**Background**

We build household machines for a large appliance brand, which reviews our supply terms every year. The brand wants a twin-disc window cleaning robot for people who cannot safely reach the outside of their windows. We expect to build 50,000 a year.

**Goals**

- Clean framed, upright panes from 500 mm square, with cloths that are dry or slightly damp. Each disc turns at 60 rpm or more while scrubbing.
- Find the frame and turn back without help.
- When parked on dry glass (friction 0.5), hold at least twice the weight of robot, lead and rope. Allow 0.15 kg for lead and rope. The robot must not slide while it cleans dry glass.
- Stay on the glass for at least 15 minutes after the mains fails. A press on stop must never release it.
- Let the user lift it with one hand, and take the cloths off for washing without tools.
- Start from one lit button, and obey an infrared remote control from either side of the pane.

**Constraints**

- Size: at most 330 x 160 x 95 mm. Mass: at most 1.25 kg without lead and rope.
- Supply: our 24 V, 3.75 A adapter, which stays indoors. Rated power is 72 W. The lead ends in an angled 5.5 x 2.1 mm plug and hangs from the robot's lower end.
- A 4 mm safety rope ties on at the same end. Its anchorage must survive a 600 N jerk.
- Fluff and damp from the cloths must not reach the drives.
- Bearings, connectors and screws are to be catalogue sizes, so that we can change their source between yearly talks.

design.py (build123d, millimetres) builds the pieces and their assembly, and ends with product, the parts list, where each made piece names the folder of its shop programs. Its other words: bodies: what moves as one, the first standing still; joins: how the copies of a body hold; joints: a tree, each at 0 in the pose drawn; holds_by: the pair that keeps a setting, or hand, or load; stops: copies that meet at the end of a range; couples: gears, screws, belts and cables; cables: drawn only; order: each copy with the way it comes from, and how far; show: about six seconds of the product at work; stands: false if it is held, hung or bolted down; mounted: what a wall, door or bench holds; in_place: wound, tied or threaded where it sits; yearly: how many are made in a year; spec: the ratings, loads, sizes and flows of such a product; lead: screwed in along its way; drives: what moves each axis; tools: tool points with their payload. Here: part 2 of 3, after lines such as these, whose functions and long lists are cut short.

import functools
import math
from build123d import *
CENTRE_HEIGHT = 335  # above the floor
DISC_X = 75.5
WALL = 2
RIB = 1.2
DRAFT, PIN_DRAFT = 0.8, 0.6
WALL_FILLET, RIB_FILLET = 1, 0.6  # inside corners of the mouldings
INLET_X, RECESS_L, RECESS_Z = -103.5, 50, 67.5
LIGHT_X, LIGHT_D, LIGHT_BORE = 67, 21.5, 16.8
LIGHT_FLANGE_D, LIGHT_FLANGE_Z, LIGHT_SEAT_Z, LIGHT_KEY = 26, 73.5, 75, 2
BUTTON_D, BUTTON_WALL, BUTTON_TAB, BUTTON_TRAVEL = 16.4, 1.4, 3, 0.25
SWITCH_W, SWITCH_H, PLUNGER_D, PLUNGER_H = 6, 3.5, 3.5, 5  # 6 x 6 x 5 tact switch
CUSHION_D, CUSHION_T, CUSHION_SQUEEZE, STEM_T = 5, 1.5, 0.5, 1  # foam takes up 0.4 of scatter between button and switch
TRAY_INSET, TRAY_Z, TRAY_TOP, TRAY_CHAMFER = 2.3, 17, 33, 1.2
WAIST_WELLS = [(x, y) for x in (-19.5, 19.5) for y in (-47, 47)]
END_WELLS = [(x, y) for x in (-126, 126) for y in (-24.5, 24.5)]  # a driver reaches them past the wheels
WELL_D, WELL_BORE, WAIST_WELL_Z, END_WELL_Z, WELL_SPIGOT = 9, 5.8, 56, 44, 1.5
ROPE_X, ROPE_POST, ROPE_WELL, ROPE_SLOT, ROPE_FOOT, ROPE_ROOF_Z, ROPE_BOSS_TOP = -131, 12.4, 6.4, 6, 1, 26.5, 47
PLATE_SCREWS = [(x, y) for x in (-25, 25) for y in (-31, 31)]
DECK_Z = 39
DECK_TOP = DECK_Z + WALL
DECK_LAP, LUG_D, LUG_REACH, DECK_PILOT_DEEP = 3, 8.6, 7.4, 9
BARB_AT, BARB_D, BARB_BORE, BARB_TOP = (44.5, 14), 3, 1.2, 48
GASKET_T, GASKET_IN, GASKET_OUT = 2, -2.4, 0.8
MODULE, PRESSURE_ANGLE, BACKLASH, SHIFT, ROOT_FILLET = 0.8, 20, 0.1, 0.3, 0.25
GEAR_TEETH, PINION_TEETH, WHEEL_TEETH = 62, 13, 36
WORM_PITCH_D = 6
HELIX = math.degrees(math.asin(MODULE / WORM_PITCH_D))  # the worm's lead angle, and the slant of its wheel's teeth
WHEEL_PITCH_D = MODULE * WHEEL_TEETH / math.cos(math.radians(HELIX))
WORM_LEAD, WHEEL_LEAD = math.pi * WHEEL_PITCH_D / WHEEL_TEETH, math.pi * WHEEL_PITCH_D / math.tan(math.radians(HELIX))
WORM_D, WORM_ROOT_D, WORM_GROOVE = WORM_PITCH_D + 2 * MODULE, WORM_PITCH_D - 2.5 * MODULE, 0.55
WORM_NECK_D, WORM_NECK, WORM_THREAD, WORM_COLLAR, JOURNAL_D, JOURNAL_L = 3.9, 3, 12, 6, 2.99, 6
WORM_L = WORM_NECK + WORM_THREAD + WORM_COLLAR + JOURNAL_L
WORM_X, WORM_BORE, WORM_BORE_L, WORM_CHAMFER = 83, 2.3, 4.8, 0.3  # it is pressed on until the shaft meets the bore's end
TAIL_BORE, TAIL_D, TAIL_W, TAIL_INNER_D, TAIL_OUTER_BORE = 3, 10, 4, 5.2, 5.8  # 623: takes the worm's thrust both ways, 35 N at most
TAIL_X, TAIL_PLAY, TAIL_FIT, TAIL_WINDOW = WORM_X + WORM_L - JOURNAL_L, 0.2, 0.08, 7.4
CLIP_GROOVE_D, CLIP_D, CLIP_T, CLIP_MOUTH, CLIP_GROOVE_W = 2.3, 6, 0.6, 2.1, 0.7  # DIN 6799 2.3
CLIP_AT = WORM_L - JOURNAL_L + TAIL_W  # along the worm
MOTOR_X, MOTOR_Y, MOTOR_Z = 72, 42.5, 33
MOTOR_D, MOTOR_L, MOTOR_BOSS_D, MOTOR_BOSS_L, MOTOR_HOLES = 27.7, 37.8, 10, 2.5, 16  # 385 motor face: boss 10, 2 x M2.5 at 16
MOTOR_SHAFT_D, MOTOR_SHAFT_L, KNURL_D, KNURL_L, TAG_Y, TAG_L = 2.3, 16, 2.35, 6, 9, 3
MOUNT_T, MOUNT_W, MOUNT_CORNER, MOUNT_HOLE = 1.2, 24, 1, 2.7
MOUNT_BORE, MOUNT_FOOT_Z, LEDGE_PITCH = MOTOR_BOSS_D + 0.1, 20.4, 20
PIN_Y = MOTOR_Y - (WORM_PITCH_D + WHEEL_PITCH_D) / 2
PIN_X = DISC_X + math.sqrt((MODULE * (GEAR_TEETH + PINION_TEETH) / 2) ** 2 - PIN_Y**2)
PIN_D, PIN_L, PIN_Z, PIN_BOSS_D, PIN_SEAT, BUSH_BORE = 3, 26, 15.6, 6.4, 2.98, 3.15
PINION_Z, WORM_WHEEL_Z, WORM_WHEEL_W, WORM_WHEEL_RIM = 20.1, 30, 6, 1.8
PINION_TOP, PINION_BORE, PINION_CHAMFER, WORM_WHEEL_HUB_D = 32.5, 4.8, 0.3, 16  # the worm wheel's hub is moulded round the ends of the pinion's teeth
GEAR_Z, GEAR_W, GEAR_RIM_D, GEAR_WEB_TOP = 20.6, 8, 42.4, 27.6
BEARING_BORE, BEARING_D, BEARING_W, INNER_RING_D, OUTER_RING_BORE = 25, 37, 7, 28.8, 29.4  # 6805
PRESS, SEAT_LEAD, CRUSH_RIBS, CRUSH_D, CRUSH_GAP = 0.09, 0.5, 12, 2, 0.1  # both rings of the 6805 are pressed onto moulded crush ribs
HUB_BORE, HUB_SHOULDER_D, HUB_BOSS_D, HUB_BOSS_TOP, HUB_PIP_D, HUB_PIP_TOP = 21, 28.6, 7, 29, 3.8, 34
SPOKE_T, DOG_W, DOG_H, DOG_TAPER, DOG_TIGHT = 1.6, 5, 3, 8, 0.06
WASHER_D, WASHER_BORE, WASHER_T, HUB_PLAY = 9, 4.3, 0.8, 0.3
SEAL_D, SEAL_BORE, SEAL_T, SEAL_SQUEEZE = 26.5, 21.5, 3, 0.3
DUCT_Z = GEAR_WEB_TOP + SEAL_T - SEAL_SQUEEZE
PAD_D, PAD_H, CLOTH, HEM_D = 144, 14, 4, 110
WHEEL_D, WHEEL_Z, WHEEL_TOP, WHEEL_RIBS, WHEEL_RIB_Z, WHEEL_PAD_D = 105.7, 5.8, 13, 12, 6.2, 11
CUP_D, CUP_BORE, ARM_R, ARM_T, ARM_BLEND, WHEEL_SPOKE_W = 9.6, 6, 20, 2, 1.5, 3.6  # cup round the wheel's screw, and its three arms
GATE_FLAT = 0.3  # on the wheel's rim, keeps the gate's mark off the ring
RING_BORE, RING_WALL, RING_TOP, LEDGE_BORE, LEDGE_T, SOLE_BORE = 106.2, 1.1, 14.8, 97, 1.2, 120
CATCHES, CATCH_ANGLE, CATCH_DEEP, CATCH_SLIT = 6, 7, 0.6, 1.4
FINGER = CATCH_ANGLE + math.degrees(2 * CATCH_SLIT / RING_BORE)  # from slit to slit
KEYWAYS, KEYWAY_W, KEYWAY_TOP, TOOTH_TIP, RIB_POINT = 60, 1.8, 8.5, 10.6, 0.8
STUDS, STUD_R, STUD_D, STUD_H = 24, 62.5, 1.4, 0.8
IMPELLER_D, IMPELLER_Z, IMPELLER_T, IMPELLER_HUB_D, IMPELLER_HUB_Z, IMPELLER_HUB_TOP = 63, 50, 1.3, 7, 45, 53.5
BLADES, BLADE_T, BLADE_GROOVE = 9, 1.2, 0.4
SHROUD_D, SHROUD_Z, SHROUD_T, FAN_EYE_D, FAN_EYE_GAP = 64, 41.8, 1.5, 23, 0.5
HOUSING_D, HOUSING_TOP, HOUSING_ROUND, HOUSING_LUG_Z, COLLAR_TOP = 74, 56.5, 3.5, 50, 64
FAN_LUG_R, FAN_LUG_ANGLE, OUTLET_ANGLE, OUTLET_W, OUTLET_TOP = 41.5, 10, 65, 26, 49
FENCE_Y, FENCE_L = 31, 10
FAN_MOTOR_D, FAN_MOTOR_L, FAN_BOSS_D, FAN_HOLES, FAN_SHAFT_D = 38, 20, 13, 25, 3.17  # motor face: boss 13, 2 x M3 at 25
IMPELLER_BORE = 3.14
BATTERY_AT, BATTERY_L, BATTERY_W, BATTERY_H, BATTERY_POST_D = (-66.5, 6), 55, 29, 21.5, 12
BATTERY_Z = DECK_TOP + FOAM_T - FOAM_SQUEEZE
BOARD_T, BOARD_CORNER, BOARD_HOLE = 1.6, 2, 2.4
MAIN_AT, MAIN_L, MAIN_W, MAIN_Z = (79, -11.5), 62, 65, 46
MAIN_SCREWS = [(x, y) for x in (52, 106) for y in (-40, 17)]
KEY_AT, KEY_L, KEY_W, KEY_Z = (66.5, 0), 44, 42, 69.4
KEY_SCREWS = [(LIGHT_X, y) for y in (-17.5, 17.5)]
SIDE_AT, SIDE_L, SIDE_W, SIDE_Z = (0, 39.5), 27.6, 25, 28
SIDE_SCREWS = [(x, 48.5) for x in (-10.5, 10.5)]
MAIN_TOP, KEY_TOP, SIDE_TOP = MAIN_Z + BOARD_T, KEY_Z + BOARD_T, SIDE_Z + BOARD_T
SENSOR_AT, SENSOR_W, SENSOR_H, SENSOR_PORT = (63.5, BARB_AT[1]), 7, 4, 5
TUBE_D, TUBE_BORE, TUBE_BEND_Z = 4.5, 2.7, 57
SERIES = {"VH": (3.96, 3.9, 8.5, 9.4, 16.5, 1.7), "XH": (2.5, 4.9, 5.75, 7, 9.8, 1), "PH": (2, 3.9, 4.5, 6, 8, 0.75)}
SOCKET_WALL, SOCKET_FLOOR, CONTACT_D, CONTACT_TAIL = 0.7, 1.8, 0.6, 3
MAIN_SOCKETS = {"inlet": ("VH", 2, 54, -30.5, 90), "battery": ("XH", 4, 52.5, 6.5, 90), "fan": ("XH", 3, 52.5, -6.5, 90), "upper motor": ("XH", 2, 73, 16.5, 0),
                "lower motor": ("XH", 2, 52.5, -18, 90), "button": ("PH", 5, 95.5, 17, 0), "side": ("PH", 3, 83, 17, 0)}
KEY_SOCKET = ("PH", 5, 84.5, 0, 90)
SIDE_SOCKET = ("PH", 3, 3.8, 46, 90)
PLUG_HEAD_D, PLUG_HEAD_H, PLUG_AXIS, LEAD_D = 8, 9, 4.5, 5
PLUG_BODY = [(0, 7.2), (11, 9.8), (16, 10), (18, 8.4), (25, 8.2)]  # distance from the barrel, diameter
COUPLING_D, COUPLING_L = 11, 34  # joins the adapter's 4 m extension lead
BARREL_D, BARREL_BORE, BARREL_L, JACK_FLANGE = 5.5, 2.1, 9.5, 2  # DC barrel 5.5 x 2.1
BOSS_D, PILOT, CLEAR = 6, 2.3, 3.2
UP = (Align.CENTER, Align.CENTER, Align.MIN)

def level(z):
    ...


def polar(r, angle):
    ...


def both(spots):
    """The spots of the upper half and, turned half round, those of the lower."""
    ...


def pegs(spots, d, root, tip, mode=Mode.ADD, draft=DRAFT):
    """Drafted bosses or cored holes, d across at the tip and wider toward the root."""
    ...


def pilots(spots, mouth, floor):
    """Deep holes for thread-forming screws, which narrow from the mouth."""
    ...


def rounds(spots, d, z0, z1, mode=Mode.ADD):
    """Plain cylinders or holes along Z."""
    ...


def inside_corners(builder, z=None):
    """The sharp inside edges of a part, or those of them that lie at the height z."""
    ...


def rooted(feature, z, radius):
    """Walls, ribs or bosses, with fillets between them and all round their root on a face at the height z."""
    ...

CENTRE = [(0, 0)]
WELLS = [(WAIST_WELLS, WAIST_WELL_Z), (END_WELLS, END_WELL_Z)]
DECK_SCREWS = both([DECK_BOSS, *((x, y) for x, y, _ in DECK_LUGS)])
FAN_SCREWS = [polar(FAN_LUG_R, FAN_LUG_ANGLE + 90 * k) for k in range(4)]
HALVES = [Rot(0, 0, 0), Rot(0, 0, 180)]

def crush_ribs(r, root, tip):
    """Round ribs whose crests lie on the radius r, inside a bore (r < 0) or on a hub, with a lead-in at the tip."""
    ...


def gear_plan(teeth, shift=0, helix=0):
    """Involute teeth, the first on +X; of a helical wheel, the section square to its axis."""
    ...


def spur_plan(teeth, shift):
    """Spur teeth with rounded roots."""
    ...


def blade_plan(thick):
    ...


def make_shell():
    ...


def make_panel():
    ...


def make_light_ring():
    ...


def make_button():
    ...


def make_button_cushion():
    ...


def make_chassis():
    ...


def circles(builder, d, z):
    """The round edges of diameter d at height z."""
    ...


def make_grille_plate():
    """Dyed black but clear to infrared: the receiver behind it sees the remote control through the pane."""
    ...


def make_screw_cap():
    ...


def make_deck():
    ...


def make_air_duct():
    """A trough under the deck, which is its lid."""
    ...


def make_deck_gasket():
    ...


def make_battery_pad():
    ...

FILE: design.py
# ======== Disc drive
def make_output_gear():
    """The 62-tooth wheel, on a hollow hub through which the air is drawn."""
    top, shoulder = GEAR_WEB_TOP, TRAY_Z + BEARING_W
    with BuildPart() as gear:
        with BuildSketch(level(GEAR_Z)):
            add(spur_plan(GEAR_TEETH, -SHIFT))
        extrude(amount=GEAR_W)
        pegs(CENTRE, GEAR_RIM_D, GEAR_Z, top - WALL, Mode.SUBTRACT)
        pegs(CENTRE, GEAR_RIM_D, GEAR_Z + GEAR_W, top, Mode.SUBTRACT)
        # pilot for the wheel; seat, crush ribs and shoulder for the 6805 bearing
        r = BEARING_BORE / 2 - CRUSH_GAP
        with BuildSketch(Plane.XZ):
            Polygon((0, WHEEL_TOP), (r - 0.4, WHEEL_TOP), (r - 0.13, WHEEL_TOP + 0.3), (r, shoulder),
                    (HUB_SHOULDER_D / 2 - 0.05, shoulder), (HUB_SHOULDER_D / 2, top - WALL), (0, top - WALL), align=None)
        revolve(axis=Axis.Z)
        fillet(inside_corners(gear, top - WALL), WALL_FILLET)
        fillet(inside_corners(gear, top), RIB_FILLET)
        crush_ribs((BEARING_BORE + PRESS) / 2, shoulder, TRAY_Z)
        pegs(CENTRE, HUB_BORE, top, WHEEL_TOP, Mode.SUBTRACT)
        with BuildSketch(level(WHEEL_TOP)):
            with PolarLocations(0, 3):
                Rectangle(HUB_BORE / 2 + 0.8, SPOKE_T + 0.3, align=(Align.MIN, Align.CENTER))
        extrude(amount=top - WHEEL_TOP, taper=DRAFT)
        pegs(CENTRE, HUB_BOSS_D - 0.4, WHEEL_TOP, HUB_BOSS_TOP)
        fillet(inside_corners(gear).filter_by(lambda e: e.length > top - WHEEL_TOP - 1 and e.bounding_box().size.Z > 1), RIB_FILLET)
        pegs(CENTRE, HUB_PIP_D, HUB_BOSS_TOP, HUB_PIP_TOP)
        chamfer(circles(gear, HUB_PIP_D, HUB_PIP_TOP), 0.5)
        pilots(CENTRE, WHEEL_TOP, HUB_BOSS_TOP - WALL)
        # tapered notches for the wheel's dogs
        with BuildSketch(level(WHEEL_TOP)):
            with PolarLocations(BEARING_BORE / 2 - 1, 3, start_angle=60):
                Rectangle(2 * WALL, DOG_W - DOG_TIGHT)
        extrude(amount=DOG_H, taper=DOG_TAPER, mode=Mode.SUBTRACT)
    return gear.part


def make_pinion():
    """The compound gear's small wheel, of sintered steel. It goes into the mould either way up."""
    with BuildPart() as pinion:
        with BuildSketch(level(PINION_Z)):
            add(spur_plan(PINION_TEETH, SHIFT))
            Circle(PINION_BORE / 2, mode=Mode.SUBTRACT)
        extrude(amount=PINION_TOP - PINION_Z)
        chamfer(circles(pinion, PINION_BORE, PINION_Z) + circles(pinion, PINION_BORE, PINION_TOP), PINION_CHAMFER)
    return pinion.part


def make_compound_gear():
    """The worm wheel, moulded over the pinion; its nylon lines the pinion's bore and runs on the pin. Its teeth are a right-hand helix at the worm's lead angle."""
    # The wheel is moulded as a plain rim and hobbed, since slanted teeth do not leave a straight-pull mould
    top, web, rim = WORM_WHEEL_Z + WORM_WHEEL_W, PINION_TOP + WALL, WHEEL_PITCH_D - 2.5 * MODULE - 2 * WORM_WHEEL_RIM
    twist = 360 * WORM_WHEEL_W / WHEEL_LEAD
    with BuildPart() as gear:
        teeth = level(WORM_WHEEL_Z) * Rot(0, 0, -twist / 2) * gear_plan(WHEEL_TEETH, helix=HELIX)
        add(Solid.extrude_linear_with_rotation(teeth, (0, 0, WORM_WHEEL_Z), (0, 0, WORM_WHEEL_W), twist))
        pegs(CENTRE, rim, top, web, Mode.SUBTRACT)
        pegs(CENTRE, rim, WORM_WHEEL_Z, PINION_TOP, Mode.SUBTRACT)
        pegs(CENTRE, PIN_BOSS_D, web, top)
        pegs(CENTRE, WORM_WHEEL_HUB_D, PINION_TOP, WORM_WHEEL_Z)
        fillet(inside_corners(gear, web) + inside_corners(gear, PINION_TOP), RIB_FILLET)
        rounds(CENTRE, PIN_BOSS_D, PINION_Z, WORM_WHEEL_Z)
        add(make_pinion(), mode=Mode.SUBTRACT)
        rounds(CENTRE, BUSH_BORE, PINION_Z, top, Mode.SUBTRACT)
        chamfer(circles(gear, BUSH_BORE, PINION_Z), 0.3)
    return gear.part


def make_worm():
    """Single start, right hand, along Z from the motor's end."""
    thread_end = WORM_NECK + WORM_THREAD
    rise = (WORM_D - WORM_ROOT_D) / 2 + 0.1
    flank = rise * math.tan(math.radians(PRESSURE_ANGLE))
    with BuildPart() as groove:
        with BuildSketch(Plane.XZ):
            r, w = WORM_ROOT_D / 2, WORM_GROOVE / 2
            Polygon((r, -w), (r + rise, -w - flank), (r + rise, w + flank), (r, w), align=None)
        sweep(path=Edge.make_helix(WORM_LEAD, WORM_LEAD, WORM_PITCH_D / 2), is_frenet=True)
    with BuildPart() as worm:
        rounds(CENTRE, WORM_NECK_D, 0, WORM_L - JOURNAL_L)
        rounds(CENTRE, WORM_D, WORM_NECK, thread_end)
        rounds(CENTRE, JOURNAL_D, 0, CLIP_AT)
        rounds(CENTRE, CLIP_GROOVE_D, 0, WORM_L)
        rounds(CENTRE, JOURNAL_D, CLIP_AT + CLIP_GROOVE_W, WORM_L)
        chamfer(circles(worm, JOURNAL_D, WORM_L), WORM_CHAMFER)
        rounds(CENTRE, WORM_BORE, 0, WORM_BORE_L, Mode.SUBTRACT)
        with Locations((0, 0, WORM_BORE_L)):
            Cone(WORM_BORE / 2, 0, 0.3 * WORM_BORE, align=UP, mode=Mode.SUBTRACT)
        chamfer(circles(worm, WORM_BORE, 0), WORM_CHAMFER)
        for turn in range(math.ceil(thread_end / WORM_LEAD) + 1):
            add(Pos(0, 0, turn * WORM_LEAD) * groove.part, mode=Mode.SUBTRACT)
    return worm.part


def make_motor_plate():
    """Its foot stands on two ledges of the tray and takes the motor's torque."""
    with BuildPart() as plate:
        with BuildSketch() as plan:
            Circle(MOUNT_W / 2)
            Rectangle(MOUNT_W, MOTOR_Z - MOUNT_FOOT_Z, align=(Align.CENTER, Align.MAX))
            fillet(plan.vertices().group_by(Axis.Y)[0], MOUNT_CORNER)
            Circle(MOUNT_BORE / 2, mode=Mode.SUBTRACT)
            with GridLocations(MOTOR_HOLES, 0, 2, 1):
                Circle(MOUNT_HOLE / 2, mode=Mode.SUBTRACT)
        extrude(amount=MOUNT_T)
    return plate.part


def make_hub_seal():
    """Soft greased felt of 0.2 g/cm3 between duct and gear. Squeezed by a tenth, it presses with about 10 N and drags 0.07 N m."""
    with BuildPart() as seal:
        with BuildSketch():
            Circle(SEAL_D / 2)
            Circle(SEAL_BORE / 2, mode=Mode.SUBTRACT)
        extrude(amount=SEAL_T)
    return seal.part


def make_wheel():
    web = WHEEL_TOP - WALL
    # The ribs stiffen it and drive the ring; their pointed edges find its keyways
    with BuildPart() as rib:
        with BuildSketch(Plane.YZ.offset(HUB_SHOULDER_D / 2)):
            root, tip = RIB / 2 + 0.1, RIB / 2 + 0.04
            Polygon((0, WHEEL_RIB_Z), (tip, WHEEL_RIB_Z + RIB_POINT), (root, web), (-root, web), (-tip, WHEEL_RIB_Z + RIB_POINT), align=None)
        extrude(amount=(WHEEL_D - WALL - HUB_SHOULDER_D) / 2)
    # Three arms under the spokes tie a cup round the screw's head to the ribs; they bear the pull when a ring or the robot is taken off
    with BuildPart() as arms:
        with BuildSketch(level(web)) as plan:
            Circle(CUP_D / 2)
            with PolarLocations(0, 3):
                Rectangle(ARM_R, ARM_T, align=(Align.MIN, Align.CENTER))
            fillet(plan.vertices().filter_by(lambda v: math.hypot(v.X, v.Y) < CUP_D), ARM_BLEND)
        extrude(amount=WHEEL_Z - web, taper=DRAFT)
    with BuildPart() as wheel:
        pegs(CENTRE, WHEEL_D, WHEEL_TOP, WHEEL_Z)
        chamfer(wheel.edges().sort_by(Axis.Z)[0], 0.6)
        pegs(CENTRE, WHEEL_D - 2 * WALL, WHEEL_Z, web, Mode.SUBTRACT)
        fillet(inside_corners(wheel), WALL_FILLET)
        with BuildSketch(level(WHEEL_Z)):
            with Locations((WHEEL_D / 2 - GATE_FLAT, 0)):
                Rectangle(WALL, WHEEL_D, align=(Align.MIN, Align.CENTER))
        extrude(amount=WHEEL_TOP - WHEEL_Z, taper=DRAFT, mode=Mode.SUBTRACT)
        with PolarLocations(0, WHEEL_RIBS):
            add(rooted(rib.part, web, RIB_FILLET))
        add(rooted(arms.part, web, RIB_FILLET))
        pegs(CENTRE, CUP_BORE, WHEEL_Z, web, Mode.SUBTRACT)
        # The screw draws the web against the hub's end alone, and wedges the dogs in their notches, so that nothing turns under its head.
        # The collar pilots the hub, and stops short of the bearing
        collar = TRAY_Z - 0.2
        pegs(CENTRE, HUB_SHOULDER_D, WHEEL_TOP, collar)
        fillet(inside_corners(wheel, WHEEL_TOP), WALL_FILLET)
        pegs(CENTRE, BEARING_BORE - 0.2, collar, WHEEL_TOP, Mode.SUBTRACT)
        chamfer(wheel.faces().sort_by(Axis.Z)[-1].inner_wires()[0].edges(), 0.3)
        with BuildSketch(level(WHEEL_TOP)):
            with PolarLocations(BEARING_BORE / 2 - 0.4, 3, start_angle=60):
                Rectangle(3, DOG_W)
        extrude(amount=DOG_H - 0.1, taper=DOG_TAPER)
        # air windows
        with BuildSketch(level(web)):
            Circle(HUB_BORE / 2)
            Circle(WHEEL_PAD_D / 2, mode=Mode.SUBTRACT)
            with PolarLocations(0, 3):
                Rectangle(HUB_BORE, WHEEL_SPOKE_W, align=(Align.MIN, Align.CENTER), mode=Mode.SUBTRACT)
            Circle(CLEAR / 2)
        extrude(amount=WALL, mode=Mode.SUBTRACT)
    return wheel.part


def make_cleaning_ring():
    """The cloth is stretched over it. Suction presses the wheel's rim onto its ledge, and its sole onto the cloth: both seal."""
    bore, edge, mid = RING_BORE / 2, PAD_H / 2 - CLOTH, PAD_H / 2
    rim, under = PAD_D / 2 - PAD_H / 2, WHEEL_Z - LEDGE_T
    crest = WHEEL_D / 2 + (WHEEL_TOP - WHEEL_Z) * math.tan(math.radians(DRAFT)) - CATCH_DEEP
    # Each catch is a finger between two slits. It lies on the wheel's edge at 45 degrees, so that the ring pulls off for washing: on with 5 N and off with 10 N each
    with BuildPart() as catch:
        root, z = bore + 0.2, WHEEL_TOP + CATCH_DEEP
        with BuildSketch(Plane.XZ):
            Polygon((root, z - root + crest), (root, RING_TOP - 0.1), (crest, z + 0.15), (crest, z), align=None)
        revolve(axis=Axis.Z, revolution_arc=FINGER)
    # Pointed teeth between the keyways turn the ring into place, by 3 degrees at most, however it is pushed on
    with BuildPart() as tooth:
        half = math.pi * (LEDGE_BORE + RIB) / 2 / KEYWAYS - KEYWAY_W / 2
        with BuildSketch(level(WHEEL_Z)):
            with Locations((LEDGE_BORE / 2 + 0.2, 0)):
                Rectangle(RIB + 0.1, 2 * half + 1, align=(Align.MIN, Align.CENTER))
        extrude(amount=TOOTH_TIP + 1 - WHEEL_Z, taper=DRAFT)
        with BuildSketch(Plane.YZ):
            Polygon((-half, WHEEL_Z), (half, WHEEL_Z), (half - 0.04, KEYWAY_TOP), (0, TOOTH_TIP), (0.04 - half, KEYWAY_TOP), align=None)
        extrude(amount=bore, mode=Mode.INTERSECT)
    with BuildPart() as ring:
        with BuildSketch(Plane.XZ):
            with BuildLine():
                lip = CenterArc((rim, mid), edge, -90, 170)
                Polyline(lip @ 1, (rim + 0.3, WHEEL_Z), (bore + RING_WALL, WHEEL_Z), (bore + RING_WALL - 0.1, RING_TOP), (bore + 0.1, RING_TOP), (bore, WHEEL_Z),
                         (LEDGE_BORE / 2 + 0.1, WHEEL_Z), (LEDGE_BORE / 2, under), (SOLE_BORE / 2 - under + CLOTH, under), (SOLE_BORE / 2, CLOTH), lip @ 0)
            make_face()
        revolve(axis=Axis.Z)
        with PolarLocations(0, CATCHES):
            add(catch.part)
        with BuildSketch(level(RING_TOP)):
            for angle in (0, FINGER):
                with PolarLocations(bore, CATCHES, start_angle=angle):
                    Rectangle(4 * RING_WALL, CATCH_SLIT)
        extrude(amount=WHEEL_Z - RING_TOP, taper=DRAFT, mode=Mode.SUBTRACT)
        with PolarLocations(0, KEYWAYS):
            add(tooth.part)
        # studs that keep the cloth from slipping round
        with Locations((0, 0, CLOTH - STUD_H)), PolarLocations(STUD_R, STUDS):
            Cone(STUD_D / 4, STUD_D / 2, STUD_H, align=UP)
    return ring.part


def pad_hollow(top, corner):
    """Half the section of what the cloth is stretched over."""
    with BuildSketch(mode=Mode.PRIVATE) as hollow:
        with Locations((0, PAD_H / 2)):
            SlotOverall(PAD_D - 2 * CLOTH, PAD_H - 2 * CLOTH)
            Rectangle(HEM_D, top - PAD_H / 2, align=(Align.CENTER, Align.MIN))
        split(bisect_by=Plane.YZ)
        fillet(hollow.vertices().sort_by_distance((HEM_D / 2, PAD_H - CLOTH))[0], corner)
    return hollow.sketch


def make_pad():
    """A microfibre cap; its elastic hem draws in behind the ring."""
    with BuildPart() as pad:
        with BuildSketch(Plane.XZ):
            with Locations((0, PAD_H / 2)):
                SlotOverall(PAD_D, PAD_H)
            split(bisect_by=Plane.YZ)
            add(pad_hollow(2 * PAD_H, CLOTH - 0.2), mode=Mode.SUBTRACT)
        revolve(axis=Axis.Z)
    return pad.part


# ======== Fan
def make_fan_housing():
    waist = HOUSING_LUG_Z + WALL / 2
    with BuildPart() as housing:
        with BuildSketch(Plane.XZ):
            r, lean = HOUSING_D / 2, math.tan(math.radians(DRAFT))
            Polygon((0, DECK_TOP), (r + 0.1 - (waist - DECK_TOP) * lean, DECK_TOP), (r + 0.1, waist), (r, HOUSING_TOP), (0, HOUSING_TOP), align=None)
        revolve(axis=Axis.Z)
        fillet(circles(housing, HOUSING_D, HOUSING_TOP), HOUSING_ROUND)
        with BuildSketch(level(HOUSING_LUG_Z)):
            with PolarLocations(FAN_LUG_R - 3, 4, start_angle=FAN_LUG_ANGLE):
                SlotCenterToCenter(6, LUG_D - 1)
        extrude(amount=WALL)
        fillet(inside_corners(housing), RIB_FILLET)
        pegs(CENTRE, HOUSING_D - 2 * WALL - 0.3, DECK_TOP, HOUSING_TOP - WALL, Mode.SUBTRACT)
        fillet(circles(housing, HOUSING_D - 2 * WALL - 0.3, HOUSING_TOP - WALL), HOUSING_ROUND - WALL)
        chamfer(housing.faces().sort_by(Axis.Z)[0].inner_wires()[0].edges(), 0.4)
        # collar round the motor
        pegs(CENTRE, FAN_MOTOR_D + 4, HOUSING_TOP, COLLAR_TOP)
        pegs(CENTRE, FAN_MOTOR_D + 0.8, COLLAR_TOP, HOUSING_TOP, Mode.SUBTRACT)
        fillet(inside_corners(housing, HOUSING_TOP), WALL_FILLET)
        # fences that keep the wires beside the collar while the shell goes on
        with BuildSketch(level(HOUSING_TOP)):
            with GridLocations(0, 2 * FENCE_Y, 1, 2):
                Rectangle(FENCE_L, RIB + 0.2)
        extrude(amount=COLLAR_TOP - HOUSING_TOP, taper=DRAFT)
        fillet(inside_corners(housing, HOUSING_TOP), RIB_FILLET)
        # two outlets, which blow at the drive motors and away from board and battery
        with BuildSketch(level(DECK_TOP)):
            with PolarLocations(HOUSING_D / 2 - WALL, 2, start_angle=OUTLET_ANGLE):
                Rectangle(4 * WALL, OUTLET_W)
        extrude(amount=OUTLET_TOP - DECK_TOP, taper=DRAFT, mode=Mode.SUBTRACT)
        rounds(FAN_SCREWS, CLEAR, HOUSING_LUG_Z, HOUSING_LUG_Z + WALL, Mode.SUBTRACT)
        rounds(CENTRE, FAN_BOSS_D + 0.1, HOUSING_TOP - WALL, HOUSING_TOP, Mode.SUBTRACT)
        rounds(both([(FAN_HOLES / 2, 0)]), CLEAR, HOUSING_TOP - WALL, HOUSING_TOP, Mode.SUBTRACT)
    return housing.part


def make_impeller():
    with BuildPart() as impeller:
        rounds(CENTRE, IMPELLER_D, IMPELLER_Z, IMPELLER_Z + IMPELLER_T)
        with BuildSketch(level(IMPELLER_Z)):
            with PolarLocations(0, BLADES):
                add(blade_plan(BLADE_T))
        extrude(amount=SHROUD_Z + SHROUD_T - BLADE_GROOVE - IMPELLER_Z, taper=DRAFT)
        pegs(CENTRE, IMPELLER_HUB_D, IMPELLER_Z, IMPELLER_HUB_Z)
        pegs(CENTRE, IMPELLER_HUB_D, IMPELLER_Z + IMPELLER_T, IMPELLER_HUB_TOP)
        fillet(inside_corners(impeller), RIB_FILLET)
        rounds(CENTRE, IMPELLER_BORE, IMPELLER_HUB_Z, IMPELLER_HUB_TOP, Mode.SUBTRACT)
        chamfer(circles(impeller, IMPELLER_BORE, IMPELLER_HUB_TOP), 0.4)
        fillet(circles(impeller, IMPELLER_HUB_D, IMPELLER_HUB_Z), 1)
    return impeller.part


def make_impeller_shroud():
    top = SHROUD_Z + SHROUD_T
    with BuildPart() as shroud:
        rounds(CENTRE, SHROUD_D, SHROUD_Z, top)
        rounds(CENTRE, FAN_EYE_D + 2 * RIB, DECK_Z, SHROUD_Z)
        pegs(CENTRE, FAN_EYE_D, top, DECK_Z, Mode.SUBTRACT)
        # grooves that locate the blades for welding
        with BuildSketch(level(top - BLADE_GROOVE)):
            with PolarLocations(0, BLADES):
                add(blade_plan(BLADE_T))
        extrude(amount=BLADE_GROOVE, mode=Mode.SUBTRACT)
    return shroud.part


# ======== Boards, bare
def contacts(socket):
    """Where a socket's pins stand."""
    series, poles, x, y, turn = socket
    return [(x + dx, y + dy) for dx, dy in (polar((k - (poles - 1) / 2) * SERIES[series][0], turn) for k in range(poles))]


def bare_board(at, length, width, screws, sockets):
    with BuildPart() as board:
        with BuildSketch():
            with Locations(at):
                RectangleRounded(length, width, BOARD_CORNER)
            with Locations(*screws):
                Circle(BOARD_HOLE / 2, mode=Mode.SUBTRACT)
            for socket in sockets:
                with Locations(*contacts(socket)):
                    Circle(SERIES[socket[0]][5] / 2, mode=Mode.SUBTRACT)
        extrude(amount=BOARD_T)
    return board.part


def make_main_board():
    return bare_board(MAIN_AT, MAIN_L, MAIN_W, MAIN_SCREWS, MAIN_SOCKETS.values())


def make_button_board():
    return bare_board(KEY_AT, KEY_L, KEY_W, KEY_SCREWS, [KEY_SOCKET])


def make_side_board():
    return bare_board(SIDE_AT, SIDE_L, SIDE_W, SIDE_SCREWS, [SIDE_SOCKET])


# ======== Bought parts, to their catalogue sizes
def make_drive_motor():
    """385 can, its shaft along +Z from the front face."""
    with BuildPart() as motor:
        rounds(CENTRE, MOTOR_D, -MOTOR_L, 0)
        fillet(motor.edges().filter_by(GeomType.CIRCLE), 1)
        rounds(CENTRE, MOTOR_BOSS_D, -MOTOR_L - MOTOR_BOSS_L, MOTOR_BOSS_L)
        with Locations(*[(s * TAG_Y, 0, -MOTOR_L - TAG_L) for s in (-1, 1)]):
            Box(2.8, 0.5, TAG_L, align=UP)
        rounds(CENTRE, MOTOR_SHAFT_D + 0.04, -MOTOR_L - MOTOR_BOSS_L, MOTOR_BOSS_L, Mode.SUBTRACT)
        rounds(CENTRE, MOTOR_D - 9, 6 - MOTOR_L, -6, Mode.SUBTRACT)
        rounds(both([(MOTOR_HOLES / 2, 0)]), 2.5, -4, 0, Mode.SUBTRACT)
    return motor.part


def make_drive_rotor():
    """The shaft's rear end is bare, and bears the press when the worm goes on."""
    with BuildPart() as rotor:
        rounds(CENTRE, MOTOR_SHAFT_D, -MOTOR_L - MOTOR_BOSS_L, MOTOR_SHAFT_L)
        rounds(CENTRE, KNURL_D, MOTOR_SHAFT_L - KNURL_L, MOTOR_SHAFT_L)
        chamfer(circles(rotor, KNURL_D, MOTOR_SHAFT_L), 0.3)
        rounds(CENTRE, MOTOR_D - 10, 6.1 - MOTOR_L, -6.1)
    return rotor.part


def make_fan_motor():
    """Its face lies on z = 0 and its shaft points down."""
    with BuildPart() as motor:
        rounds(CENTRE, FAN_MOTOR_D, 0, FAN_MOTOR_L)
        fillet(motor.edges().filter_by(GeomType.CIRCLE), 1)
        rounds(CENTRE, FAN_BOSS_D, -WALL, FAN_MOTOR_L + 1)
        with BuildSketch(level(FAN_MOTOR_L - 2)):
            with PolarLocations(FAN_HOLES / 2, 6):
                SlotOverall(7, 2.5, rotation=90)
        extrude(amount=2, mode=Mode.SUBTRACT)
        rounds(CENTRE, FAN_SHAFT_D + 0.04, -WALL, FAN_MOTOR_L + 1, Mode.SUBTRACT)
        rounds(CENTRE, FAN_MOTOR_D / 2, 3, FAN_MOTOR_L - 3, Mode.SUBTRACT)
        rounds(both([(FAN_HOLES / 2, 0)]), 3, 0, 5, Mode.SUBTRACT)
    return motor.part


def make_fan_rotor():
    with BuildPart() as rotor:
        rounds(CENTRE, FAN_SHAFT_D, IMPELLER_HUB_Z - HOUSING_TOP, FAN_MOTOR_L + 0.5)
        chamfer(rotor.edges().sort_by(Axis.Z)[0], 0.3)
        rounds(CENTRE, FAN_MOTOR_D / 2 - 1, 3.1, FAN_MOTOR_L - 3.1)
    return rotor.part


def make_ring(bore, d, width, edge=0):
    """A bearing's ring or a washer."""
    with BuildPart() as ring:
        with BuildSketch():
            Circle(d / 2)
            Circle(bore / 2, mode=Mode.SUBTRACT)
        extrude(amount=width)
        if edge:
            chamfer(circles(ring, d, 0) + circles(ring, d, width), edge)
    return ring.part


def make_worm_clip():
    with BuildPart() as clip:
        with BuildSketch():
            Circle(CLIP_D / 2)
            Circle(CLIP_GROOVE_D / 2, mode=Mode.SUBTRACT)
            Rectangle(CLIP_D, CLIP_MOUTH, align=(Align.MIN, Align.CENTER), mode=Mode.SUBTRACT)
        extrude(amount=CLIP_T)
    return clip.part


def make_gear_pin():
    with BuildPart() as pin:
        rounds(CENTRE, PIN_D, 0, PIN_L)
        chamfer(pin.edges().filter_by(GeomType.CIRCLE), 0.3)
    return pin.part


def make_screw(d, length, head_d, head_h, tip_d, tip_l):
    """A pan head screw with a cross recess."""
    with BuildPart() as screw:
        with BuildSketch(Plane.XZ):
            with BuildLine():
                Polyline((head_d / 2, head_h / 2), (head_d / 2, 0), (d / 2, 0), (d / 2, tip_l - length), (tip_d / 2, -length), (0, -length), (0, head_h), (0.3 * head_d, head_h))
                RadiusArc((0.3 * head_d, head_h), (head_d / 2, head_h / 2), head_h * 0.7)
            make_face()
        revolve(axis=Axis.Z)
        with Locations((0, 0, head_h)), PolarLocations(0, 2, angular_range=180):
            Box(head_d / 2, d / 5, head_h, mode=Mode.SUBTRACT)
    return screw.part

def make_battery():
    with BuildPart() as pack:
        Box(BATTERY_W, BATTERY_L, BATTERY_H, align=UP)
        fillet(pack.edges().filter_by(Axis.Y), 3)
    return pack.part


def make_jack():
    """Panel socket 5.5 x 2.1 with an M8 x 1 bush."""
    with BuildPart() as jack:
        rounds(CENTRE, 10, 0, JACK_FLANGE)
        rounds(CENTRE, 8, -8, 0)
        rounds(CENTRE, 6.5, -13, -8)
        rounds(CENTRE, BARREL_D + 0.1, -8, JACK_FLANGE, Mode.SUBTRACT)
        rounds(CENTRE, BARREL_BORE + 0.02, -8, 0)
    return jack.part


def make_jack_nut():
    with BuildPart() as nut:
        with BuildSketch():
            RegularPolygon(6.5, 6, major_radius=False)
            Circle(4, mode=Mode.SUBTRACT)
        extrude(amount=4)
    return nut.part


def make_dc_plug():
    """The angled plug on the adapter's lead; its head sits on z = 0."""
    with BuildPart() as plug:
        rounds(CENTRE, PLUG_HEAD_D, 0, PLUG_HEAD_H)
        fillet(plug.edges().sort_by(Axis.Z)[-1], 3)
        with BuildSketch(level(PLUG_AXIS)):
            with BuildLine():
                side = [(-x, d / 2) for x, d in PLUG_BODY]
                ThreePointArc(*side[:3])
                Polyline(*side[2:], (side[-1][0], 0), (0, 0), side[0])
            make_face()
        revolve(axis=Axis((0, 0, PLUG_AXIS), (1, 0, 0)))
        rounds(CENTRE, BARREL_D, -BARREL_L, 0)
        rounds(CENTRE, BARREL_BORE, -BARREL_L, 0, Mode.SUBTRACT)
    return plug.part


def make_lead_coupling():
    """The lead's other end, with its screw collar."""
    with BuildPart() as coupling:
        rounds(CENTRE, COUPLING_D, 0, COUPLING_L / 3)
        rounds(CENTRE, COUPLING_D - 1.5, 0, 2 * COUPLING_L / 3)
        with Locations((0, 0, 2 * COUPLING_L / 3)):
            Cone(COUPLING_D / 2 - 0.75, LEAD_D / 2 + 0.75, COUPLING_L / 3, align=UP)
        rounds(CENTRE, BARREL_D + 0.1, 0, BARREL_L, Mode.SUBTRACT)
    return coupling.part


def make_switch():
    with BuildPart() as switch:
        Box(SWITCH_W, SWITCH_W, SWITCH_H, align=UP)
        with GridLocations(SWITCH_W + 1.5, 4.5, 2, 2):
            Box(1.5, 0.7, 0.3, align=UP)
        rounds(CENTRE, PLUNGER_D + 0.1, 1.5 - BUTTON_TRAVEL, SWITCH_H, Mode.SUBTRACT)
    return switch.part


def make_switch_plunger():
    with BuildPart() as plunger:
        rounds(CENTRE, PLUNGER_D, 1.5, PLUNGER_H)
    return plunger.part


def make_pressure_sensor():
    with BuildPart() as sensor:
        Box(SENSOR_W, SENSOR_W, SENSOR_H, align=UP)
        rounds(CENTRE, BARB_D, SENSOR_H, SENSOR_H + SENSOR_PORT)
        rounds(CENTRE, BARB_BORE, SENSOR_H, SENSOR_H + SENSOR_PORT, Mode.SUBTRACT)
    return sensor.part


def make_pressure_tube():
    (x0, y), x1 = BARB_AT, SENSOR_AT[0]
    start, end = (x0, y, DECK_TOP + 1), (x1, y, MAIN_TOP + SENSOR_H + 0.5)
    with BuildPart() as tube:
        with BuildLine():
            Line(start, (x0, y, TUBE_BEND_Z))
            ThreePointArc((x0, y, TUBE_BEND_Z), ((x0 + x1) / 2, y, TUBE_BEND_Z + (x1 - x0) / 2), (x1, y, TUBE_BEND_Z))
            Line((x1, y, TUBE_BEND_Z), end)
        with BuildSketch(Plane(start)):
            Circle(TUBE_D / 2)
            Circle(TUBE_BORE / 2, mode=Mode.SUBTRACT)
        sweep()
    return tube.part


@functools.cache
def make_socket(series, poles):
    """A JST header, with a slot for the plug's key."""
    pitch, extra, width, height, _, _ = SERIES[series]
    length, pins = (poles - 1) * pitch + extra, contacts((series, poles, 0, 0, 0))
    with BuildPart() as socket:
        Box(length, width, height, align=UP)
        with Locations((0, 0, SOCKET_FLOOR)):
            Box(length - 2 * SOCKET_WALL, width - 2 * SOCKET_WALL, height, align=UP, mode=Mode.SUBTRACT)
        with Locations((0, width / 2, height / 2)):
            Box(RIB + 0.2, 3 * SOCKET_WALL, height, align=UP, mode=Mode.SUBTRACT)
        rounds(pins, CONTACT_D, -CONTACT_TAIL, height - 1)
    return socket.part


@functools.cache
def make_plug(series, poles):
    pitch, extra, width, height, mated, _ = SERIES[series]
    length, pins = (poles - 1) * pitch + extra, contacts((series, poles, 0, 0, 0))
    with BuildPart() as plug:
        with Locations((0, 0, SOCKET_FLOOR)):
            Box(length - 2 * SOCKET_WALL - 0.1, width - 2 * SOCKET_WALL - 0.1, mated - SOCKET_FLOOR, align=UP)
        with Locations((0, 0, mated - 1)):
            Box(length, width - 2 * SOCKET_WALL - 0.1, 1, align=UP)
        with Locations((0, width / 2 - SOCKET_WALL, height / 2 + 0.5)):
            Box(RIB, 2 * SOCKET_WALL, mated - height / 2 - 0.5, align=UP)
        rounds(pins, CONTACT_D - 0.02, SOCKET_FLOOR, height, Mode.SUBTRACT)
    return plug.part


# ======== Places
ROBOT = Plane((0, 0, CENTRE_HEIGHT), x_dir=(0, 0, 1), z_dir=(0, -1, 0)).location
ENDS = [ROBOT * half for half in HALVES]  # upper disc, lower disc
FLIP = Rot(180, 0, 0)
MOTOR = Plane((MOTOR_X, MOTOR_Y, MOTOR_Z), x_dir=(0, 1, 0), z_dir=(1, 0, 0)).location
MESH = math.degrees(math.atan2(PIN_Y, PIN_X - DISC_X))
# Teeth in mesh: a tooth of the worm wheel points at the worm, and gear and worm are turned to suit
GEAR_TURN = MESH - ((90 - MESH - 180) % (360 / PINION_TEETH)) * PINION_TEETH / GEAR_TEETH + 180 / GEAR_TEETH
WORM_TURN = 180 - 360 * (PIN_X - WORM_X) / WORM_LEAD
LEAD_START = (INLET_X - PLUG_BODY[-1][0], 0, RECESS_Z + JACK_FLANGE + PLUG_AXIS)
DISC = Pos(DISC_X, 0) * Rot(0, 0, GEAR_TURN)
# Every socket: its kind and its place
SOCKETS = {name: (s[:2], Pos(s[2], s[3], MAIN_TOP) * Rot(0, 0, s[4])) for name, s in MAIN_SOCKETS.items()}
SOCKETS["button board"] = (KEY_SOCKET[:2], Pos(*KEY_SOCKET[2:4], KEY_Z) * Rot(0, 0, KEY_SOCKET[4]) * FLIP)
SOCKETS["side board"] = (SIDE_SOCKET[:2], Pos(*SIDE_SOCKET[2:4], SIDE_TOP) * Rot(0, 0, SIDE_SOCKET[4]))


def sockets_of(make, *kind):
    return [ROBOT * place * make(*kind) for k, place in SOCKETS.values() if k == kind]


def socket_copy(name, what):
    kind = SOCKETS[name][0]
    return f"{kind[0]}{kind[1]} {what}-{[n for n in SOCKETS if SOCKETS[n][0] == kind].index(name) + 1}"


def at(x, y, z):
    """A point of the robot's frame, in the room."""
    return [round(v, 3) for v in (ROBOT * Pos(x, y, z)).position]


def way(x, y, z):
    """A direction of the robot's frame, in the room."""
    return [round(v, 4) for v in (-y, -z, x)]


def copies(piece, count, first=1):
    return [f"{piece}-{k}" for k in range(first, first + count)]


# ======== Wiring
def lead(d, colour, corners):
    """A wire along straight runs with round bends, inside the body."""
    points = [Vector(p) for p in corners]
    runs = [(b - a).normalized() for a, b in zip(points, points[1:])]
    through = [(points[0], runs[0])]
    for corner, before, after in zip(points[1:], runs, runs[1:]):
        back = 3.8 * d * math.tan(math.radians(before.get_angle(after)) / 2)
        for point, run in ((corner - before * back, before), (corner + after * back, after)):
            if (point - through[-1][0]).length > 0.3:
                through.append((point, run))
    through.append((points[-1], runs[-1]))
    return {"d": d, "finish": f"{colour} plastic", "through": [["body", at(*p), way(*run)] for p, run in through]}


def poles(name):
    """Where the wires leave a plug."""
    (series, count), place = SOCKETS[name]
    return [tuple((place * Pos(x, y, SERIES[series][4])).position) for x, y in contacts((series, count, 0, 0, 0))]


def wiring():
    supply, power, signal, high, fenced = 1.6, 1.4, 1.0, 64, 60
    wires = []
    for k, (colour, (x, y, z)) in enumerate(zip(("red", "black"), poles("inlet"))):
        u, v = INLET_X + 3 * k - 1.5, -28.8 + 1.8 * k
        wires.append(lead(supply, colour, [(u, 0, RECESS_Z - 13), (u, 0, 47), (u, -13, 47), (u, v, fenced), (20, v, fenced), (40, y, z + 7), (x, y, z + 7), (x, y, z)]))
    plus, thermistor, _, minus = poles("battery")
    for k, (colour, (x, y, z)) in enumerate((("red", plus), ("white", thermistor), ("black", minus))):
        v = 24 + 1.6 * k
        wires.append(lead(power, colour, [(BATTERY_AT[0] + BATTERY_W / 2, v, fenced), (14, v, fenced), (36, y, high), (x, y, high), (x, y, z)]))
    for colour, (x, y, z) in zip(("yellow", "blue", "green"), poles("fan")):
        wires.append(lead(power, colour, [(math.sqrt(FAN_MOTOR_D**2 / 4 - y * y), y, 72), (27, y, 72), (39, y, high + 1), (x, y, high + 1), (x, y, z)]))
    tag = MOTOR_X - MOTOR_L - TAG_L
    riser = tag - 5.6
    for s, colour, (x, y, z) in zip((-1, 1), ("red", "black"), poles("upper motor")):
        v = MOTOR_Y + s * TAG_Y
        wires.append(lead(power, colour, [(tag, v, MOTOR_Z), (riser, v, MOTOR_Z), (riser, v, 52), (42, 36 + 2 * s, 56), (x, 30, high), (x, y, high), (x, y, z)]))
    for s, colour, (x, y, z) in zip((-1, 1), ("red", "black"), poles("lower motor")):
        v, u, w = -MOTOR_Y - s * TAG_Y, 0.8 * s - 24, 0.8 - 0.8 * s - riser
        wires.append(lead(power, colour, [(-tag, v, MOTOR_Z), (w, v, MOTOR_Z), (w, v, 57.5 - 5.5 * s), (w, u, high), (22, u, high), (40, y, high), (x, y, high), (x, y, z)]))
    for k, ((a, b, c), (x, y, z)) in enumerate(zip(poles("side board"), poles("side"))):
        v = 38 + 1.2 * k
        wires.append(lead(signal, "white", [(a, b, c), (a, b, 48), (a, v, 60), (x, v, 60), (x, y, 60), (x, y, z)]))
    for k, ((a, b, c), (x, y, z)) in enumerate(zip(poles("button board"), poles("button"))):
        u = 90 + 1.2 * k  # this loop lets the shell lift 90 mm before its two plugs are pulled
        wires.append(lead(signal, "white", [(a, b, c), (a, b, 57), (u, b, 57), (u, -38, 57), (u, -38, 66), (u, 2, 66), (x, y, 66), (x, y, z)]))
    return wires


if __name__ == "__main__":
    output_gear, compound_gear, worm, worm_clip, motor_plate = make_output_gear(), make_compound_gear(), make_worm(), make_worm_clip(), make_motor_plate()
    pinion, wheel, cleaning_ring, pad, hub_seal = make_pinion(), make_wheel(), make_cleaning_ring(), make_pad(), make_hub_seal()
    drive_motor, drive_rotor, gear_pin, screw_cap, battery_pad = make_drive_motor(), make_drive_rotor(), make_gear_pin(), make_screw_cap(), make_battery_pad()
    inner_ring, outer_ring = make_ring(BEARING_BORE, INNER_RING_D, BEARING_W), make_ring(OUTER_RING_BORE, BEARING_D, BEARING_W, 0.3)
    tail_inner, tail_outer = make_ring(TAIL_BORE, TAIL_INNER_D, TAIL_W), make_ring(TAIL_OUTER_BORE, TAIL_D, TAIL_W, 0.3)
    thrust_washer = make_ring(WASHER_BORE, WASHER_D, WASHER_T)
    case_screw, wheel_screw, small_screw = make_screw(2.9, 9.5, 5.5, 2.4, 0.6, 2.3), make_screw(2.9, 13, 5.5, 2.4, 0.6, 2.3), make_screw(2.2, 6.5, 4.2, 1.8, 0.4, 1.8)
    motor_screw, fan_motor_screw = make_screw(2.5, 4, 5, 2.1, 1.9, 0.3), make_screw(3, 6, 5.6, 2.4, 2.3, 0.4)
    assembly = Compound(children=[
        ROBOT * make_chassis(),  # Chassis-1
        ROBOT * make_shell(),  # Shell-1
        ROBOT * make_panel(),  # Panel-1
        ROBOT * make_light_ring(),  # Light ring-1
        ROBOT * make_button(),  # Button-1
        ROBOT * Pos(LIGHT_X, 0, KEY_TOP + PLUNGER_H - CUSHION_SQUEEZE) * make_button_cushion(),  # Button cushion-1
        ROBOT * make_grille_plate(),  # Grille plate-1
        *[ROBOT * Pos(x, y, TRAY_Z) * screw_cap for x, y in WAIST_WELLS],  # Screw cap
        ROBOT * make_deck(),  # Deck-1
        ROBOT * make_air_duct(),  # Air duct-1
        ROBOT * Pos(0, 0, DECK_Z - GASKET_T) * make_deck_gasket(),  # Deck gasket-1
        *[end * DISC * pad for end in ENDS],  # Pad
        *[end * DISC * Rot(0, 0, 180 / KEYWAYS) * cleaning_ring for end in ENDS],  # Cleaning ring
        *[end * DISC * wheel for end in ENDS],  # Wheel
        *[end * DISC * Pos(0, 0, WHEEL_TOP - WALL) * FLIP * wheel_screw for end in ENDS],  # Wheel screw
        *[end * DISC * output_gear for end in ENDS],  # Output gear
        *[end * DISC * Pos(0, 0, HUB_BOSS_TOP) * thrust_washer for end in ENDS],  # Thrust washer
        *[end * DISC * Pos(0, 0, TRAY_Z) * inner_ring for end in ENDS],  # Bearing inner ring
        *[end * DISC * Pos(0, 0, TRAY_Z) * outer_ring for end in ENDS],  # Bearing outer ring
        *[end * DISC * Pos(0, 0, DUCT_Z - SEAL_T) * hub_seal for end in ENDS],  # Hub seal
        *[end * Pos(PIN_X, PIN_Y, PIN_Z) * gear_pin for end in ENDS],  # Gear pin
        *[end * Pos(PIN_X, PIN_Y) * Rot(0, 0, 90) * compound_gear for end in ENDS],  # Compound gear
        *[end * Pos(PIN_X, PIN_Y) * Rot(0, 0, 90) * pinion for end in ENDS],  # Pinion
        *[end * MOTOR * drive_motor for end in ENDS],  # Drive motor
        *[end * MOTOR * drive_rotor for end in ENDS],  # Drive rotor
        *[end * MOTOR * motor_plate for end in ENDS],  # Motor plate
        *[end * MOTOR * Pos(s * MOTOR_HOLES / 2, 0, MOUNT_T) * motor_screw for end in ENDS for s in (-1, 1)],  # Motor screw
        *[end * MOTOR * Pos(0, 0, WORM_X - MOTOR_X) * Rot(0, 0, WORM_TURN) * worm for end in ENDS],  # Worm
        *[end * MOTOR * Pos(0, 0, TAIL_X - MOTOR_X) * tail_inner for end in ENDS],  # Worm bearing inner ring
        *[end * MOTOR * Pos(0, 0, TAIL_X - MOTOR_X) * tail_outer for end in ENDS],  # Worm bearing outer ring
        *[end * MOTOR * Pos(0, 0, WORM_X - MOTOR_X + CLIP_AT + (CLIP_GROOVE_W - CLIP_T) / 2) * worm_clip for end in ENDS],  # Worm clip
        ROBOT * make_fan_housing(),  # Fan housing-1
        ROBOT * Pos(0, 0, HOUSING_TOP) * make_fan_motor(),  # Fan motor-1
        ROBOT * Pos(0, 0, HOUSING_TOP) * make_fan_rotor(),  # Fan rotor-1
        *[ROBOT * Pos(s * FAN_HOLES / 2, 0, HOUSING_TOP - WALL) * FLIP * fan_motor_screw for s in (-1, 1)],  # Fan motor screw
        ROBOT * make_impeller(),  # Impeller-1
        ROBOT * make_impeller_shroud(),  # Impeller shroud-1
        ROBOT * Pos(*BATTERY_AT, BATTERY_Z) * make_battery(),  # Battery-1
        *[ROBOT * Pos(*BATTERY_AT, z) * battery_pad for z in (DECK_TOP, BATTERY_Z + BATTERY_H)],  # Battery pad
        ROBOT * Pos(0, 0, MAIN_Z) * make_main_board(),  # Main board-1
        ROBOT * Pos(0, 0, KEY_Z) * make_button_board(),  # Button board-1
        ROBOT * Pos(0, 0, SIDE_Z) * make_side_board(),  # Side board-1
        ROBOT * Pos(LIGHT_X, 0, KEY_TOP) * make_switch(),  # Switch-1
        ROBOT * Pos(LIGHT_X, 0, KEY_TOP) * make_switch_plunger(),  # Switch plunger-1
        ROBOT * Pos(*SENSOR_AT, MAIN_TOP) * make_pressure_sensor(),  # Pressure sensor-1
        ROBOT * make_pressure_tube(),  # Pressure tube-1
        *sockets_of(make_socket, "VH", 2),  # VH2 socket
        *sockets_of(make_socket, "XH", 2),  # XH2 socket
        *sockets_of(make_socket, "XH", 3),  # XH3 socket
        *sockets_of(make_socket, "XH", 4),  # XH4 socket
        *sockets_of(make_socket, "PH", 3),  # PH3 socket
        *sockets_of(make_socket, "PH", 5),  # PH5 socket
        *sockets_of(make_plug, "VH", 2),  # VH2 plug
        *sockets_of(make_plug, "XH", 2),  # XH2 plug
        *sockets_of(make_plug, "XH", 3),  # XH3 plug
        *sockets_of(make_plug, "XH", 4),  # XH4 plug
        *sockets_of(make_plug, "PH", 3),  # PH3 plug
        *sockets_of(make_plug, "PH", 5),  # PH5 plug
        ROBOT * Pos(INLET_X, 0, RECESS_Z) * make_jack(),  # Jack-1
        ROBOT * Pos(INLET_X, 0, RECESS_Z - WALL) * FLIP * make_jack_nut(),  # Jack nut-1
        ROBOT * Pos(INLET_X, 0, RECESS_Z + JACK_FLANGE) * make_dc_plug(),  # DC plug-1
        Pos(0, -LEAD_START[2], 0) * make_lead_coupling(),  # Lead coupling-1
        *[ROBOT * Pos(x, y, z - WALL) * FLIP * case_screw for spots, z in WELLS for x, y in spots],  # Case screw
        *[ROBOT * Pos(x, y, DECK_TOP) * case_screw for x, y in DECK_SCREWS],  # Deck screw
        ROBOT * Pos(ROPE_X, 0, DECK_Z - WELL_SPIGOT - WALL) * FLIP * case_screw,  # Eye screw-1
        *[ROBOT * Pos(x, y, HOUSING_LUG_Z + WALL) * case_screw for x, y in FAN_SCREWS],  # Fan screw
        *[ROBOT * Pos(x, y, TRAY_Z) * FLIP * small_screw for x, y in PLATE_SCREWS],  # Plate screw
        *[ROBOT * Pos(x, y, MAIN_TOP) * small_screw for x, y in MAIN_SCREWS],  # Board screw
        *[ROBOT * Pos(x, y, SIDE_TOP) * small_screw for x, y in SIDE_SCREWS],  # Board screw
        *[ROBOT * Pos(x, y, KEY_Z) * FLIP * small_screw for x, y in KEY_SCREWS],  # Board screw
    ])


# ======== The product
def made(name, material, finish, **more):
    return {name: {"folder": name.lower().replace(" ", "_"), "material": material, "finish": finish, **more}}


def tapped(d, pitch, spacing, deep):
    return [{"male": False, "d": d, "pitch": pitch, "from": [x, 0, 0], "to": [x, 0, deep]} for x in (-spacing / 2, spacing / 2)]


def put(names, side, travel):
    return {"put": names, "from": side, "travel": travel}


DRIVE_MOTOR = "brushed DC motor 385, 24 V 18 W, 11000 rpm at 16 mN m, knurled shaft"
FAN_MOTOR = "brushless motor 38 x 20, 14.8 V 35 W, four poles, 1800 rpm a volt, two ball bearings, knurled shaft"
TACT_SWITCH = "tact switch 6 x 6 x 5, 2.5 N"
OUT, IN = way(0, 0, 1), way(0, 0, -1)
DISC_PIECES = ["Pad", "Cleaning ring", "Wheel", "Wheel screw", "Output gear", "Thrust washer", "Bearing inner ring"]
SIDES = [(1, "upper", 1), (2, "lower", -1)]  # copy number, name, sign
BODY = {"Chassis": 1, "Shell": 1, "Panel": 1, "Light ring": 1, "Grille plate": 1, "Screw cap": 4, "Deck": 1, "Air duct": 1, "Deck gasket": 1, "Bearing outer ring": 2, "Hub seal": 2,
        "Gear pin": 2, "Drive motor": 2, "Motor plate": 2, "Motor screw": 4, "Worm bearing outer ring": 2, "Fan housing": 1, "Fan motor": 1, "Fan motor screw": 2, "Battery": 1,
        "Battery pad": 2, "Main board": 1, "Button board": 1, "Side board": 1, "Switch": 1, "Pressure sensor": 1, "Pressure tube": 1, "Jack": 1, "Jack nut": 1, "DC plug": 1,
        "Case screw": len(WAIST_WELLS + END_WELLS), "Deck screw": len(DECK_SCREWS), "Eye screw": 1, "Fan screw": 4, "Plate screw": 4, "Board screw": 8}
HUB_AIR = polar((HUB_BORE + WHEEL_PAD_D) / 4, GEAR_TURN + 60)
COVER_LEADS = ("inlet", "button")
BOARD_OF = {**dict.fromkeys(MAIN_SOCKETS, "Main board-1"), "button board": "Button board-1", "side board": "Side board-1"}

product = {
    "name": "Twin-disc window cleaning robot",
    "yearly": 50000,
    "pieces": {
        **made("Shell", "ABS", "#7b7c7e plastic"),
        **made("Panel", "PC", "#0b0b0d plastic"),
        **made("Light ring", "PC", "#38b8ff plastic"),  # milky, and blue only while its lamps are lit
        **made("Button", "PC", "#0b0b0d plastic"),
        **made("Button cushion", "foam", "black foam"),
        **made("Chassis", "ABS", "#303132 plastic"),
        **made("Grille plate", "PC", "#303132 plastic"),
        **made("Screw cap", "TPE", "#343536 plastic"),
        **made("Deck", "ABS", "#202122 plastic"),
        **made("Air duct", "ABS", "#202122 plastic"),
        **made("Deck gasket", "foam", "black foam"),
        **made("Battery pad", "foam", "black foam"),
        **made("Pad", "fabric", "#5c5c5c fabric"),
        **made("Cleaning ring", "PP", "black plastic"),
        **made("Wheel", "ABS", "#202122 plastic"),
        **made("Hub seal", "felt", "grey felt"),
        **made("Output gear", "acetal (POM)", "white plastic"),
        **made("Compound gear", "PA6", "#e6dcc0 plastic"),
        **made("Pinion", "sintered steel", "steel"),
        **made("Worm", "brass C360", "brass"),
        **made("Motor plate", "galvanised steel DX51D", "zinc steel"),
        **made("Fan housing", "ABS", "#202122 plastic"),
        **made("Impeller", "PA6-GF30", "#9a9a96 plastic"),
        **made("Impeller shroud", "PA6-GF30", "#9a9a96 plastic"),
        **made("Main board", "FR4", "green"),
        **made("Button board", "FR4", "green"),
        **made("Side board", "FR4", "green"),
        "Drive motor": {"bought": DRIVE_MOTOR, "finish": "zinc steel", "material": "steel", "grams": 50, "threads": tapped(2.5, 0.45, MOTOR_HOLES, -4)},
        "Drive rotor": {"bought": DRIVE_MOTOR, "finish": "steel", "material": "steel", "grams": 26},
        "Fan motor": {"bought": FAN_MOTOR, "finish": "zinc steel", "material": "steel", "grams": 82, "threads": tapped(3, 0.5, FAN_HOLES, 5)},
        "Fan rotor": {"bought": FAN_MOTOR, "finish": "steel", "material": "steel", "grams": 26},
        "Battery": {"bought": "lithium polymer battery pack 14.8 V 500 mAh with protection board, cell balancer and thermistor", "finish": "#1560d0 plastic", "grams": 62},
        "Switch": {"bought": TACT_SWITCH, "finish": "black plastic", "grams": 0.25},
        "Switch plunger": {"bought": TACT_SWITCH, "finish": "black plastic", "grams": 0.05},
        "Pressure sensor": {"bought": "pressure sensor XGZP6859D, 0 to -10 kPa", "finish": "black plastic", "grams": 0.5},
        "Pressure tube": {"bought": "silicone tube 4.5 x 2.7", "finish": "white rubber", "material": "silicone", "grams": 0.7},
        "Lead coupling": {"bought": "screw-lock DC line socket 5.5 x 2.1, 24 V 3.75 A supply", "finish": "black plastic", "grams": 6},
        "DC plug": {"bought": "angled DC plug 5.5 x 2.1 on the lead of the 24 V 3.75 A adapter", "finish": "black plastic", "grams": 6},
        **{f"{series}{count} {what}": {"bought": f"JST {series} {count}-pole {what}", "finish": "white plastic", "material": "PA6", "grams": 0.15 * count}
           for series, count in sorted({kind for kind, _ in SOCKETS.values()}) for what in ("socket", "plug")},
        "Jack": {"bought": "JACK 5.5x2.1"},
        "Jack nut": {"bought": "ISO4035 M8x1"},
        # All bearings are sealed on both sides; the seals are not drawn
        "Bearing inner ring": {"bought": "BEARING 6805"},
        "Bearing outer ring": {"bought": "BEARING 6805"},
        "Worm bearing inner ring": {"bought": "BEARING 623"},
        "Worm bearing outer ring": {"bought": "BEARING 623"},
        "Worm clip": {"bought": "DIN6799 2.3"},
        "Thrust washer": {"bought": "NYLON M4"},
        "Gear pin": {"bought": "ISO2338 3x26"},
        # The motors' screws come with a locking patch on the thread, which is not drawn
        "Motor screw": {"bought": "ISO7045 M2.5x4"},
        "Fan motor screw": {"bought": "ISO7045 M3x6"},
        "Wheel screw": {"bought": "TAPPING 2.9x13"},
        **{name: {"bought": "TAPPING 2.9x9.5"} for name in ("Case screw", "Deck screw", "Eye screw", "Fan screw")},
        **{name: {"bought": "TAPPING 2.2x6.5"} for name in ("Plate screw", "Board screw")},
    },
    "stands": False,
    "mounted": ["Pad-2"],
    "bodies": {
        "lower disc": [f"{piece}-2" for piece in DISC_PIECES] + ["Lead coupling-1"],
        "body": [c for piece, count in BODY.items() for c in copies(piece, count)] + [socket_copy(name, what) for name in SOCKETS for what in ("socket", "plug")],
        "upper disc": [f"{piece}-1" for piece in DISC_PIECES],
        **{f"{side} compound gear": [f"Compound gear-{n}", f"Pinion-{n}"] for n, side, _ in SIDES},
        **{f"{side} worm": [f"Worm-{n}", f"Drive rotor-{n}", f"Worm bearing inner ring-{n}", f"Worm clip-{n}"] for n, side, _ in SIDES},
        "fan": ["Fan rotor-1", "Impeller-1", "Impeller shroud-1"],
        "button": ["Button-1", "Button cushion-1", "Switch plunger-1"],
    },
    "joins": [
        *[join for n in (1, 2) for join in (
            [f"Bearing outer ring-{n}", "Chassis-1", "press"], [f"Output gear-{n}", f"Bearing inner ring-{n}", "press"], [f"Cleaning ring-{n}", f"Wheel-{n}", "snap"],
            [f"Gear pin-{n}", "Chassis-1", "press"], [f"Compound gear-{n}", f"Pinion-{n}", "overmould"])],
        *[[cap, "Chassis-1", "press"] for cap in copies("Screw cap", 4)],
        # The shafts' fine knurls bite in; their ridges are not drawn
        ["Worm-1", "Drive rotor-1", "press"], ["Worm-2", "Drive rotor-2", "press"], ["Impeller-1", "Fan rotor-1", "press"],
        # Ultrasonic; the ridges that melt are left off the blades
        ["Impeller shroud-1", "Impeller-1", "weld"],
        # Self-adhesive backing, and tape under the panel
        ["Deck gasket-1", "Deck-1", "glue"], ["Battery pad-1", "Deck-1", "glue"], ["Battery pad-2", "Battery-1", "glue"], ["Panel-1", "Shell-1", "glue"],
        ["Hub seal-1", "Air duct-1", "glue"], ["Hub seal-2", "Air duct-1", "glue"], ["Button cushion-1", "Button-1", "glue"],
        ["Switch-1", "Button board-1", "solder"], ["Pressure sensor-1", "Main board-1", "solder"],
        *[[socket_copy(name, "socket"), BOARD_OF[name], "solder"] for name in SOCKETS],
        ["Pressure tube-1", "Deck-1", "press"], ["Pressure tube-1", "Pressure sensor-1", "press"],
        # Plugs are held by sprung contacts and detents, and pull out by hand
        ["DC plug-1", "Jack-1", "press"], *[[socket_copy(name, "plug"), socket_copy(name, "socket"), "press"] for name in SOCKETS],
    ],
    "joints": [
        {"name": "lower disc", "type": "hinge", "on": "lower disc", "moves": "body", "at": at(-DISC_X, 0, TRAY_Z + BEARING_W / 2), "axis": IN},
        {"name": "upper disc", "type": "hinge", "on": "body", "moves": "upper disc", "at": at(DISC_X, 0, TRAY_Z + BEARING_W / 2), "axis": OUT},
        {"name": "fan", "type": "hinge", "on": "body", "moves": "fan", "at": at(0, 0, HOUSING_TOP), "axis": IN},
        *[{"name": f"{side} compound gear", "type": "hinge", "on": "body", "moves": f"{side} compound gear", "at": at(s * PIN_X, s * PIN_Y, WORM_WHEEL_Z), "axis": OUT} for _, side, s in SIDES],
        *[{"name": f"{side} worm", "type": "hinge", "on": "body", "moves": f"{side} worm", "at": at(s * MOTOR_X, s * MOTOR_Y, MOTOR_Z), "axis": way(s, 0, 0)} for _, side, s in SIDES],
        # The range is the switch's own; the cushion first gives about 0.8 more
        {"name": "button", "type": "slide", "on": "body", "moves": "button", "at": at(LIGHT_X, 0, LIGHT_SEAT_Z), "axis": IN, "range": [0, BUTTON_TRAVEL], "holds_by": ["Switch-1", "Switch plunger-1"]},
    ],
    "stops": [{"joint": "button", "at": 0, "between": ["Button-1", "Light ring-1"]}, {"joint": "button", "at": BUTTON_TRAVEL, "between": ["Switch plunger-1", "Switch-1"]}],
    "couples": [couple for n, side, _ in SIDES for couple in (
        {"follows": f"{side} compound gear", "drive": f"{side} disc", "ratio": -GEAR_TEETH / PINION_TEETH, "between": [f"Pinion-{n}", f"Output gear-{n}"]},
        {"follows": f"{side} worm", "drive": f"{side} compound gear", "ratio": WHEEL_TEETH, "between": [f"Worm-{n}", f"Compound gear-{n}"]})],
